To: Design
From: Engineering manager
Subject: Kick-off, push-along wooden police car

Nurseries and parents who own our wooden toy garage keep asking for a police car to go with it. We want a push-along wooden toy car for children from 18 months, rolled by hand on floors and tables. It must show two people aboard from either side, and a child should be able to tell front from back by feel.

Targets:
- Volume: 2,000 a year, in batches of a few hundred.
- Garage: the doorway is 50 mm wide and 85 mm high, and the bay is 135 mm deep. The car goes through and parks inside.
- Grip: no more than 30 mm across where the hand goes round it.
- Mass: 120 g at most, because it will be thrown.
- Rolling: moves off on a level floor under a push of 0.5 N or less.
- Play mats: clears a mat edge 6 mm thick.
- Leaning: takes 100 N on the roof from a child getting up.
- Safety: EN 71-1 for under-threes. Anything that fits the 31.7 mm small parts gauge must stay on under a 90 N pull, a 0.34 N m twist, five drops from 850 mm and the soak test. Finishes to EN 71-3.
- Surroundings: heated rooms in winter, damp ones in summer, spittle and wiping with a wet cloth.
- Works cost: 9 euros at most, labour included, with no tooling that needs more than one year's sales to pay back.

We are a general woodworking and toy shop. We have saws, planers, presses, steam bending, lathes, CNC routing, drilling, sanding, laser engraving and a spray room. Our regular suppliers cover timber and board, turned goods, metal fittings, springs, plastic mouldings, textiles, adhesives and packaging.

The designer's answer:

**What the child and the gauge ask for**

The rolling loads are tiny; the safety tests set the sizes. Separate heads and a police light in a car this small will fit the 31.7 mm gauge, and so will small wheels. So I treat every attached piece as one that a child could choke on. Each must bear 90 N in any direction and 0.34 N m, then survive the drops. The 100 N lean is a separate case for the roof and the axles.

**A slab, not a box**

The obvious car is a hollow box with figures inside. A head about 25 mm across between two 6 mm sides makes a body 37 mm wide, over the 30 mm grip limit. With 1 mm running gaps, the 50 mm doorway would then leave only 5.5 mm for each wheel. A box also needs several panels and their glue lines, which hurts the cost.

I take one solid slab, cut to the car's side outline, with two round windows bored through it. A head in each window shows from both sides. A slab at the full 30 mm grip limit would bring the car to about 132 g, and with 10 mm wheels and their gaps it would be 52 mm wide. At 20 mm thick, the car is 42 mm over the wheels.

The wood is beech throughout. Pine is cheaper, but it dents, and its lower bending strength leaves less margin in the axles. The slab's grain runs lengthwise, so that the roof bends along the grain. Over a window the roof is 8.5 mm deep. If I count the width of the beacon's hole as lost, 12.1 mm of width remains, and 100 N on the 28 mm span gives 100 × 28 / 4 / (12.1 × 8.5² / 6), about 5 MPa.

The outline is 120 mm long and 59 mm high, with raked screens and low ends. The windows are 28 mm across at 35 mm pitch, which leaves a 7 mm post between them.

**Wheels that cannot be pulled off**

Wheels turning on fixed, headed pegs are one choice. Heads 4 mm thick would bring the width to 50 mm and fill the doorway. Instead, each pair of wheels is glued to a through axle that turns in the body, with its ends flush. An outward pull on one wheel is held by the other wheel against the far side of the slab.

The axle is stock 8 mm dowel rod. Twisting one wheel against the other gives 340 / (π × 8³ / 16) = 3.4 MPa, against roughly 13 MPa for beech along the grain. With the axle floated fully to one side, 90 N across the outer face of a wheel acts 12 mm from the body: 90 × 12 / 50.3 = 21 MPa. A slanting pull at the rim's outer edge is worst, with a lever of √(12² + 15.5²) = 19.6 mm: 90 × 19.6 / 50.3 = 35 MPa, or about a third of beech's bending strength. A 6 mm rod would bear the twist, at 8 MPa, but the slanting pull would bring it to 90 × 19.6 / 21.2 = 83 MPa, about 75 percent of that strength. That is too close for a part a child could choke on, as rods vary so much that roughly one in twenty could snap.

The wheels are 31 mm discs, 10 mm thick and bored 7.9 mm, so the axle is 0.1 mm tight. The glued length is 9.5 mm, and 90 N puts 90 / (π × 8 × 9.5) = 0.4 MPa on the glue; the twist puts 0.4 MPa. I allow 2 MPa for water-resistant PVA.

The body's bores are 8.5 mm and run dry. With a friction coefficient of 0.3, the push is 0.3 × 8/31 × 0.97 N, about 0.08 N. Rolling gives no reason for metal axles or bushes. A 1 mm gap beside each wheel takes up the slab's seasonal swelling, which is a few tenths of a millimetre.

The axles are 65 mm apart and 8 mm above the underside. That puts them clear of the heads' fixings, with 6.75 mm of wood between the holes. Set 1 mm lower, their bores would have only 2.75 mm of wood under them.

**Two heads that must stay in**

Loose peg figures would be the better game, but they fit the gauge. Balls larger than their windows would be trapped, but only if the slab were split and glued round them. So the heads are 25 mm balls, fixed for good.

The roof blocks a drill from above, so I drill from the underside up into each window and use a bought 8 × 40 mm fluted dowel. It runs through 23.7 mm of body and 16.3 mm into the ball. A 90 N sideways pull at the ball's centre acts 11.5 mm above the seat. On the 7.2 mm core inside the flutes that is 90 × 11.5 / 36.6 = 28 MPa. At the crown, 23.2 mm up, it is 57 MPa, about half of beech's bending strength; a 6 mm dowel with the same flutes would see 151 MPa there and snap. The twist puts 340 / (π × 8² × 15.8 / 2) = 0.2 MPa on the ball's glue.

A ball would rock on a round window floor. The router therefore leaves a flat seat, 1.2 mm above the lowest line of the window. It is 11.3 mm long and 12 mm wide, enough for the ball's 10 mm foot.

**The beacon and the window under it**

A short blue peg on the roof says "police", and set 26 mm forward of the middle of the wheelbase it marks the front by feel. In the middle of the roof, over the post, its hole could be about twice as deep, but the peg would then say nothing about direction. Further forward it would run into the rounded roof edge.

The price is depth. A 7 mm socket leaves only 2.2 mm of wood over the front window. The peg is 8 mm rod standing 7 mm proud, so 90 N across its tip bends it to only 90 × 7 / 50 = 13 MPa. Its glue sees 90 / (π × 8 × 6.7) = 0.5 MPa, and as much in the twist. The pull across the tip also levers the peg in its socket; what that does to the glue and the rim must still be worked out.

**Making 2,000**

No mould or die would pay back at this number. The body is routed from planed board: one outline through the thickness except at the seats, inside corners of 3.5 mm radius for the cutter, and 1 mm rounds on the edges worked from both sides. It is drilled, drum-sanded and painted blue, with a white cabin and a yellow star; bores and seats are kept bare.

Wheels are bored, countersunk and circled in one set-up, so that rim and bore are concentric, then drum-sanded. Heads are turned from rod, sanded, painted with hair and faces, and varnished. The white, star, faces and varnish aren't in the model yet. Axles and beacons start as stock rod and are knurled where they are glued. Besides board, rod, glue and finishes, only the fluted dowels are bought.

Assembly runs in this order:
1. Start each glued dowel from below until its tip stands 2 mm out of the seat. Bring the head, with glue in its bore, in from the side; the window lets it lift almost 3 mm, so it passes over the tip and drops on.
2. Wedge the head down and press the dowel flush with the underside.
3. Glue and press in the beacon, down to the socket's floor.
4. Press one wheel on each axle, pass the axles through, and press on the second wheels against 1 mm shims. Remove the shims when the glue has set.

**Check against the brief**

- Garage: met. The car is 120 mm long, 73.5 mm high over the beacon and 42 mm wide, or 44 mm with the two axles floated opposite ways.
- Grip: met, 25 mm over the heads, which stand 2.5 mm proud of each side.
- Mass: met by calculation. About 134 cm³ at 0.72 g/cm³, plus 2.7 g of dowels, is 99 g.
- Rolling: met by calculation, about 0.08 N.
- Mat edge: met, 7.25 mm with the bearing play taken up.
- 100 N lean: met by calculation, about 5 MPa in the roof; the axles see more in the 90 N case.
- 90 N and 0.34 N m: met by calculation at the heads and wheels; at the beacon, the sideways pull isn't shown; samples to be tested.
- Drops and soak: to be tested.
- EN 71-3: toy-grade paints and varnish are specified; certificates to be checked.
- Surroundings: not shown. The gaps take up the swelling, but the glued joints and bare wheels must be tried through repeated wetting and drying.
- Two people visible, front told by feel: met.
- Tooling: met, with no dedicated mould or die.
- Volume and works cost: not timed or costed; minutes and euros per car must be added up before release. The single slab, stock rod and bought dowels serve both.

Weak spots still open:
- The beacon has only 6.7 mm of glued length, and the window allows little more. If the sideways pull proves too much, the beacon must move over the post, where its socket can be deeper, and the front will need another mark that can be felt.
- Only 3.75 mm of wood lies under each axle bore, so the samples' wheels must be pulled downward as well as outward.
- Pegs and holes each vary by 0.05 mm either way, so a drive fit can be anything from 0 to 0.2 mm tight. At the loose end the glue does all the work.
- The car is narrow for its height. A sideways push of about 0.3 N at the roof tips it (0.97 × 20.5 / 66.5). Thicker wheels would help, at the cost of mass and room in the doorway.
- The posts beside the windows have their grain across them, so the drop test must include falls on the roof.

design.py (build123d, millimetres) builds the pieces and their assembly, and ends with product, the parts list, where each made piece names the folder of its shop programs. Its other words: bodies: what moves as one, the first standing still; joins: how the copies of a body hold; joints: a tree, each at 0 in the pose drawn; rolls: how it runs on the floor; order: each copy with the way it comes from, and how far; show: about six seconds of the product at work; along: threaded on before the wire is fixed; carries: the load of its use; yearly: how many are made in a year; spec: the ratings, loads, sizes and flows of such a product; tolerances: datums, sizes and fits that matter, by piece.

FILE: design.py
"""Push-along wooden police car: a slab body, two ball heads, a beacon and four wheels on two axles."""
import math

from build123d import *


# Body: x forward from the middle of the wheelbase, heights from its underside
LENGTH = 120
THICKNESS = 20
HEIGHT = 59
TAIL_X = -62
NOSE_X = TAIL_X + LENGTH
WAIST = 26.5  # top of bonnet and boot
CABIN_BASE = 91
REAR_RAKE = 13
FRONT_RAKE = 16
END_R = 120  # nose and tail curve in toward the underside
END_CROWN = 17  # height at which they stand out furthest
ROOF_REAR_R = 5.5
ROOF_FRONT_R = 7.5
DECK_R = 7
ROOT_R = 3.5
SILL_R = 1.5
EDGE_R = 1
WINDOW_D = 28
WINDOW_PITCH = 35
WINDOW_HEIGHT = 36.5

# Running gear
WHEELBASE = 65
AXLE_HEIGHT = 8
WHEEL_D = 31
WHEEL_WIDTH = 10
WHEEL_EDGE_R = 0.5  # worn on in the sanding drum
WHEEL_GAP = 1  # beside each wheel
AXLE_D = 8  # stock beech dowel rod
BEARING_D = 8.5  # the axles' running bores
DRIVE_FIT = 0.1  # axles and beacon are this much larger than their holes, and knurled there to carry glue
COUNTERSINK = 0.5  # leads an axle into its wheel and a dowel into its head
WHEEL_BORE = AXLE_D - DRIVE_FIT
AXLE_LENGTH = THICKNESS + 2 * (WHEEL_GAP + WHEEL_WIDTH)

# Heads: each stands on a flat seat in its window's floor, glued on a dowel that is pressed up from the underside
HEAD_D = 25
HEAD_CROWN_D = 7  # the flat on top
HEAD_CROWN_R = 4  # blends that flat into the ball
HEAD_FOOT_D = 10  # the flat round the bore
HEAD_BORE_DEPTH = 18.5
SEAT_RISE = 1.2  # over the lowest line of the window
SEAT_WIDTH = 12  # across the car
DOWEL_TIP = 2  # the dowel is started so far out of the seat before the head goes in

# Standard 8 x 40 fluted beech dowel
WOOD_DOWEL_D = 8  # diameter, and the drill's
WOOD_DOWEL_L = 40  # length
WOOD_DOWEL_FLUTES = 16  # glue flutes round the dowel (0: plain)
WOOD_DOWEL_FLUTE_R = 0.4  # radius of a flute, which is also its depth
WOOD_DOWEL_CHAMFER = 1  # chamfer at both ends

# Beacon
BEACON_X = 26
BEACON_D = 8
BEACON_PROUD = 7
BEACON_TOP_R = 1
SOCKET_DEPTH = 7  # leaves a web of 2.2 at its thinnest over the front window
BEACON_LEAD_IN = 0.3
SOCKET_D = BEACON_D - DRIVE_FIT
BEACON_LENGTH = SOCKET_DEPTH + BEACON_PROUD

AXLE_XS = (-WHEELBASE / 2, WHEELBASE / 2)
WINDOW_XS = (-WINDOW_PITCH / 2, WINDOW_PITCH / 2)
AXLE_Z = WHEEL_D / 2
CLEARANCE = AXLE_Z - AXLE_HEIGHT
WHEEL_Y = (AXLE_LENGTH - WHEEL_WIDTH) / 2
HEAD_ABOVE = HEAD_CROWN_R + math.sqrt((HEAD_D - 2 * HEAD_CROWN_R)**2 - HEAD_CROWN_D**2) / 2  # from the ball's centre to each flat
HEAD_BELOW = math.sqrt(HEAD_D**2 - HEAD_FOOT_D**2) / 2
HEAD_HEIGHT = HEAD_ABOVE + HEAD_BELOW
SEAT_HEIGHT = WINDOW_HEIGHT - WINDOW_D / 2 + SEAT_RISE
HEAD_Z = CLEARANCE + SEAT_HEIGHT + HEAD_BELOW
ROOF_Z = CLEARANCE + HEIGHT
FIT_BAND = [-DRIVE_FIT / 2, DRIVE_FIT / 2]
ON_FOOT = (Align.CENTER, Align.CENTER, Align.MIN)


def side_outline():
    """The car seen from its side."""
    cabin = HEIGHT - WAIST
    sill_in, deck_in = (END_R - math.sqrt(END_R**2 - rise**2) for rise in (END_CROWN, WAIST - END_CROWN))
    with BuildSketch() as outline:
        with BuildLine():
            sill = Line((TAIL_X + sill_in, 0), (NOSE_X - sill_in, 0))
            nose = RadiusArc(sill @ 1, (NOSE_X - deck_in, WAIST), -END_R)
            Polyline(
                nose @ 1,
                (CABIN_BASE / 2, WAIST),
                (CABIN_BASE / 2 - cabin * math.tan(math.radians(FRONT_RAKE)), HEIGHT),
                (-CABIN_BASE / 2 + cabin * math.tan(math.radians(REAR_RAKE)), HEIGHT),
                (-CABIN_BASE / 2, WAIST),
                (TAIL_X + deck_in, WAIST),
            )
            RadiusArc((TAIL_X + deck_in, WAIST), sill @ 0, -END_R)
        make_face()
        fillet(outline.vertices().group_by(Axis.Y)[-1].sort_by(Axis.X)[0], ROOF_REAR_R)
        fillet(outline.vertices().group_by(Axis.Y)[-1].sort_by(Axis.X)[-1], ROOF_FRONT_R)
        fillet(outline.vertices().group_by(Axis.Y)[1].sort_by(Axis.X)[1:3], ROOT_R)
        tail, *_, front = outline.vertices().group_by(Axis.Y)[1].sort_by(Axis.X)
        fillet([tail, front], DECK_R)
        fillet(outline.vertices().group_by(Axis.Y)[0], SILL_R)
    return outline.sketch


def make_body():
    with BuildPart() as body:
        with BuildSketch(Plane.XZ):
            add(side_outline())
            with Locations([(x, WINDOW_HEIGHT) for x in WINDOW_XS]):
                Circle(WINDOW_D / 2, mode=Mode.SUBTRACT)
        extrude(amount=THICKNESS / 2, both=True)
        fillet(body.faces().filter_by(Axis.Y).edges(), EDGE_R)
        # Flat seats, left standing under the heads
        with Locations([(x, 0, 0) for x in WINDOW_XS]):
            Box(WINDOW_D, SEAT_WIDTH, SEAT_HEIGHT, align=ON_FOOT)
        # Axle bores
        with BuildSketch(Plane.XZ):
            with Locations([(x, AXLE_HEIGHT) for x in AXLE_XS]):
                Circle(BEARING_D / 2)
        extrude(amount=THICKNESS / 2, both=True, mode=Mode.SUBTRACT)
        # Dowel holes from the underside into the windows
        with Locations([(x, 0, 0) for x in WINDOW_XS]):
            Cylinder(WOOD_DOWEL_D / 2, WINDOW_HEIGHT, align=ON_FOOT, mode=Mode.SUBTRACT)
        # Beacon socket
        with Locations((BEACON_X, 0, HEIGHT)):
            Hole(SOCKET_D / 2, SOCKET_DEPTH)
    return body.part


def make_wheel():
    with BuildPart() as wheel:
        Cylinder(WHEEL_D / 2, WHEEL_WIDTH)
        fillet(wheel.edges().filter_by(GeomType.CIRCLE), WHEEL_EDGE_R)
        # Countersunk on the inner face only
        with Locations((0, 0, WHEEL_WIDTH / 2)):
            CounterSinkHole(WHEEL_BORE / 2, WHEEL_BORE / 2 + COUNTERSINK, counter_sink_angle=90)
    return wheel.part


def make_axle():
    with BuildPart() as axle:
        Cylinder(AXLE_D / 2, AXLE_LENGTH)
    return axle.part


def make_head():
    with BuildPart() as head:
        with BuildSketch(Plane.XZ) as profile:
            Circle(HEAD_D / 2)
            with Locations((0, -HEAD_BELOW)):
                Rectangle(HEAD_D, HEAD_HEIGHT, align=Align.MIN, mode=Mode.INTERSECT)
            fillet(profile.vertices().group_by(Axis.Y)[-1].sort_by(Axis.X)[-1], HEAD_CROWN_R)
        revolve(axis=Axis.Z)
        # Dowel bore, with room for glue over the dowel's end
        with Locations(head.faces().sort_by(Axis.Z)[0]):
            CounterSinkHole(WOOD_DOWEL_D / 2, WOOD_DOWEL_D / 2 + COUNTERSINK, HEAD_BORE_DEPTH, counter_sink_angle=90)
    return head.part


def make_wood_dowel_dowel():
    with BuildPart() as dowel:
        with BuildSketch():
            Circle(WOOD_DOWEL_D / 2)
            for k in range(WOOD_DOWEL_FLUTES):
                a = 2 * math.pi * (k + 0.5) / WOOD_DOWEL_FLUTES
                with Locations((WOOD_DOWEL_D / 2 * math.cos(a), WOOD_DOWEL_D / 2 * math.sin(a))):
                    Circle(WOOD_DOWEL_FLUTE_R, mode=Mode.SUBTRACT)
        extrude(amount=WOOD_DOWEL_L / 2, both=True)
        with BuildPart(mode=Mode.INTERSECT):  # a wider rod whose chamfers trim the ends
            Cylinder(WOOD_DOWEL_D / 2 + 1, WOOD_DOWEL_L)
            chamfer(edges().filter_by(GeomType.CIRCLE), WOOD_DOWEL_CHAMFER + 1)
    return dowel.part


def make_beacon():
    with BuildPart() as beacon:
        Cylinder(BEACON_D / 2, BEACON_LENGTH, align=ON_FOOT)
        fillet(beacon.edges().sort_by(Axis.Z)[-1], BEACON_TOP_R)
        chamfer(beacon.edges().sort_by(Axis.Z)[0], BEACON_LEAD_IN)
    return beacon.part


if __name__ == "__main__":
    wheel, axle, head, dowel = make_wheel(), make_axle(), make_head(), make_wood_dowel_dowel()
    assembly = Compound(children=[
        Location((0, 0, CLEARANCE)) * make_body(),  # Body-1
        *[Location((x, 0, AXLE_Z), (90, 0, 0)) * axle for x in AXLE_XS],  # Axle
        *[Location((x, side * WHEEL_Y, AXLE_Z), (side * 90, 0, 0)) * wheel for x in AXLE_XS for side in (-1, 1)],  # Wheel
        *[Location((x, 0, HEAD_Z)) * head for x in WINDOW_XS],  # Head
        *[Location((x, 0, CLEARANCE + WOOD_DOWEL_L / 2)) * dowel for x in WINDOW_XS],  # Dowel
        Location((BEACON_X, 0, ROOF_Z - SOCKET_DEPTH)) * make_beacon(),  # Beacon-1
    ])

product = {
    "name": "Wooden toy police car",
    "yearly": 2000,
    "pieces": {
        # All paints and varnish are toy grade (EN 71-3)
        "Body": {"folder": "body", "material": "beech", "finish": "#1557a8 paint"},
        "Wheel": {"folder": "wheel", "material": "beech", "finish": "beech"},
        "Axle": {"folder": "axle", "material": "beech", "finish": "beech"},
        "Head": {"folder": "head", "material": "beech", "finish": "beech"},
        "Beacon": {"folder": "beacon", "material": "beech", "finish": "#1f62ad paint"},
        "Dowel": {"bought": "wood dowel 8 x 40, beech, fluted", "material": "beech", "finish": "beech", "grams": 1.34},
    },
    "bodies": {
        "body": ["Body-1", "Head-1", "Head-2", "Dowel-1", "Dowel-2", "Beacon-1"],
        "rear wheels": ["Axle-1", "Wheel-1", "Wheel-2"],
        "front wheels": ["Axle-2", "Wheel-3", "Wheel-4"],
    },
    # The glue is water-resistant PVA (EN 204 D3), put into the holes; wheels and beacon also hold by their drive fits
    "joins": [
        ["Wheel-1", "Axle-1", "press"], ["Wheel-1", "Axle-1", "glue"],
        ["Wheel-2", "Axle-1", "press"], ["Wheel-2", "Axle-1", "glue"],
        ["Wheel-3", "Axle-2", "press"], ["Wheel-3", "Axle-2", "glue"],
        ["Wheel-4", "Axle-2", "press"], ["Wheel-4", "Axle-2", "glue"],
        ["Dowel-1", "Body-1", "glue"], ["Head-1", "Dowel-1", "glue"], ["Head-1", "Body-1", "glue"],
        ["Dowel-2", "Body-1", "glue"], ["Head-2", "Dowel-2", "glue"], ["Head-2", "Body-1", "glue"],
        ["Beacon-1", "Body-1", "press"], ["Beacon-1", "Body-1", "glue"],
    ],
    # Each axle also floats sideways by WHEEL_GAP, until a wheel meets the body: plain hinges
    "joints": [
        {"name": "rear axle", "type": "hinge", "on": "body", "moves": "rear wheels", "at": [AXLE_XS[0], 0, AXLE_Z], "axis": [0, 1, 0]},
        {"name": "front axle", "type": "hinge", "on": "body", "moves": "front wheels", "at": [AXLE_XS[1], 0, AXLE_Z], "axis": [0, 1, 0]},
    ],
    "rolls": {"along": [1, 0, 0], "wheels": [["rear axle", "Wheel-1"], ["rear axle", "Wheel-2"], ["front axle", "Wheel-3"], ["front axle", "Wheel-4"]]},
    "order": [
        {"put": ["Body-1"]},
        # Each head, with glue in its bore, is dropped over the tip of its started dowel, which centres it on its seat
        {"put": ["Head-1", "Head-2"], "path": [[0, 0, DOWEL_TIP], [0, -30, 0]]},
        # A padded wedge over the crown holds the head down while a flat ram presses the dowel home, and stops on the underside
        {"put": ["Dowel-1", "Dowel-2"], "from": [0, 0, -1], "travel": 45},
        {"put": ["Beacon-1"], "from": [0, 0, 1], "travel": 15},
        # Wheels are pressed on between flat plates, which stop on the axle's ends and so set them square and flush
        {"group": "rear set", "steps": [{"put": ["Axle-1"]}, {"put": ["Wheel-2"], "from": [0, 1, 0], "travel": 15}]},
        {"put": ["@rear set"], "from": [0, 1, 0], "travel": 40},
        {"group": "front set", "steps": [{"put": ["Axle-2"]}, {"put": ["Wheel-4"], "from": [0, 1, 0], "travel": 15}]},
        {"put": ["@front set"], "from": [0, 1, 0], "travel": 40},
        # Forked shims keep WHEEL_GAP on both sides until the glue has set; surplus glue comes out at the outer face
        {"put": ["Wheel-1", "Wheel-3"], "from": [0, -1, 0], "travel": 15},
    ],
    # Pegs and holes of the drive fits are gauged, so that none is loose
    "tolerances": {
        "Axle": {"features": [{"at": [AXLE_D / 2, 0, WHEEL_Y], "size": FIT_BAND}]},
        "Wheel": {"features": [{"at": [0, 0, 0], "size": FIT_BAND}]},
        "Beacon": {"features": [{"at": [BEACON_D / 2, 0, SOCKET_DEPTH / 2], "size": FIT_BAND}]},
        "Body": {"features": [{"at": [BEACON_X, 0, HEIGHT - SOCKET_DEPTH / 2], "size": FIT_BAND}]},
    },
    "show": [{"move": {"roll": 120}, "seconds": 3}, {"move": {"roll": 0}, "seconds": 3}],
    "carries": [{"on": ["Body-1"], "newtons": 100}],  # a child leaning on the roof
    "spec": {
        "use": "toy",
        "drop_mm": 850,
        "size": [LENGTH, AXLE_LENGTH, ROOF_Z + BEACON_PROUD],
        # The toy standard's 90 N and 0.34 N m, each load by itself; heads and beacon must bear the same twist
        "loads": [
            {"joint": "rear axle", "newton_metres": 0.34},
            {"on": "Wheel-1", "newtons": 90, "way": [0, -1, 0]},
            {"on": "Wheel-1", "newtons": 90, "way": [0, 0, 1], "at": [AXLE_XS[0], -AXLE_LENGTH / 2, 0]},
            {"on": "Head-1", "newtons": 90, "way": [0, 1, 0], "at": [WINDOW_XS[0], -HEAD_D / 2, HEAD_Z]},
            {"on": "Beacon-1", "newtons": 90, "way": [0, 0, 1]},
            {"on": "Beacon-1", "newtons": 90, "way": [0, 1, 0], "at": [BEACON_X, 0, ROOF_Z + BEACON_PROUD]},
        ],
    },
}
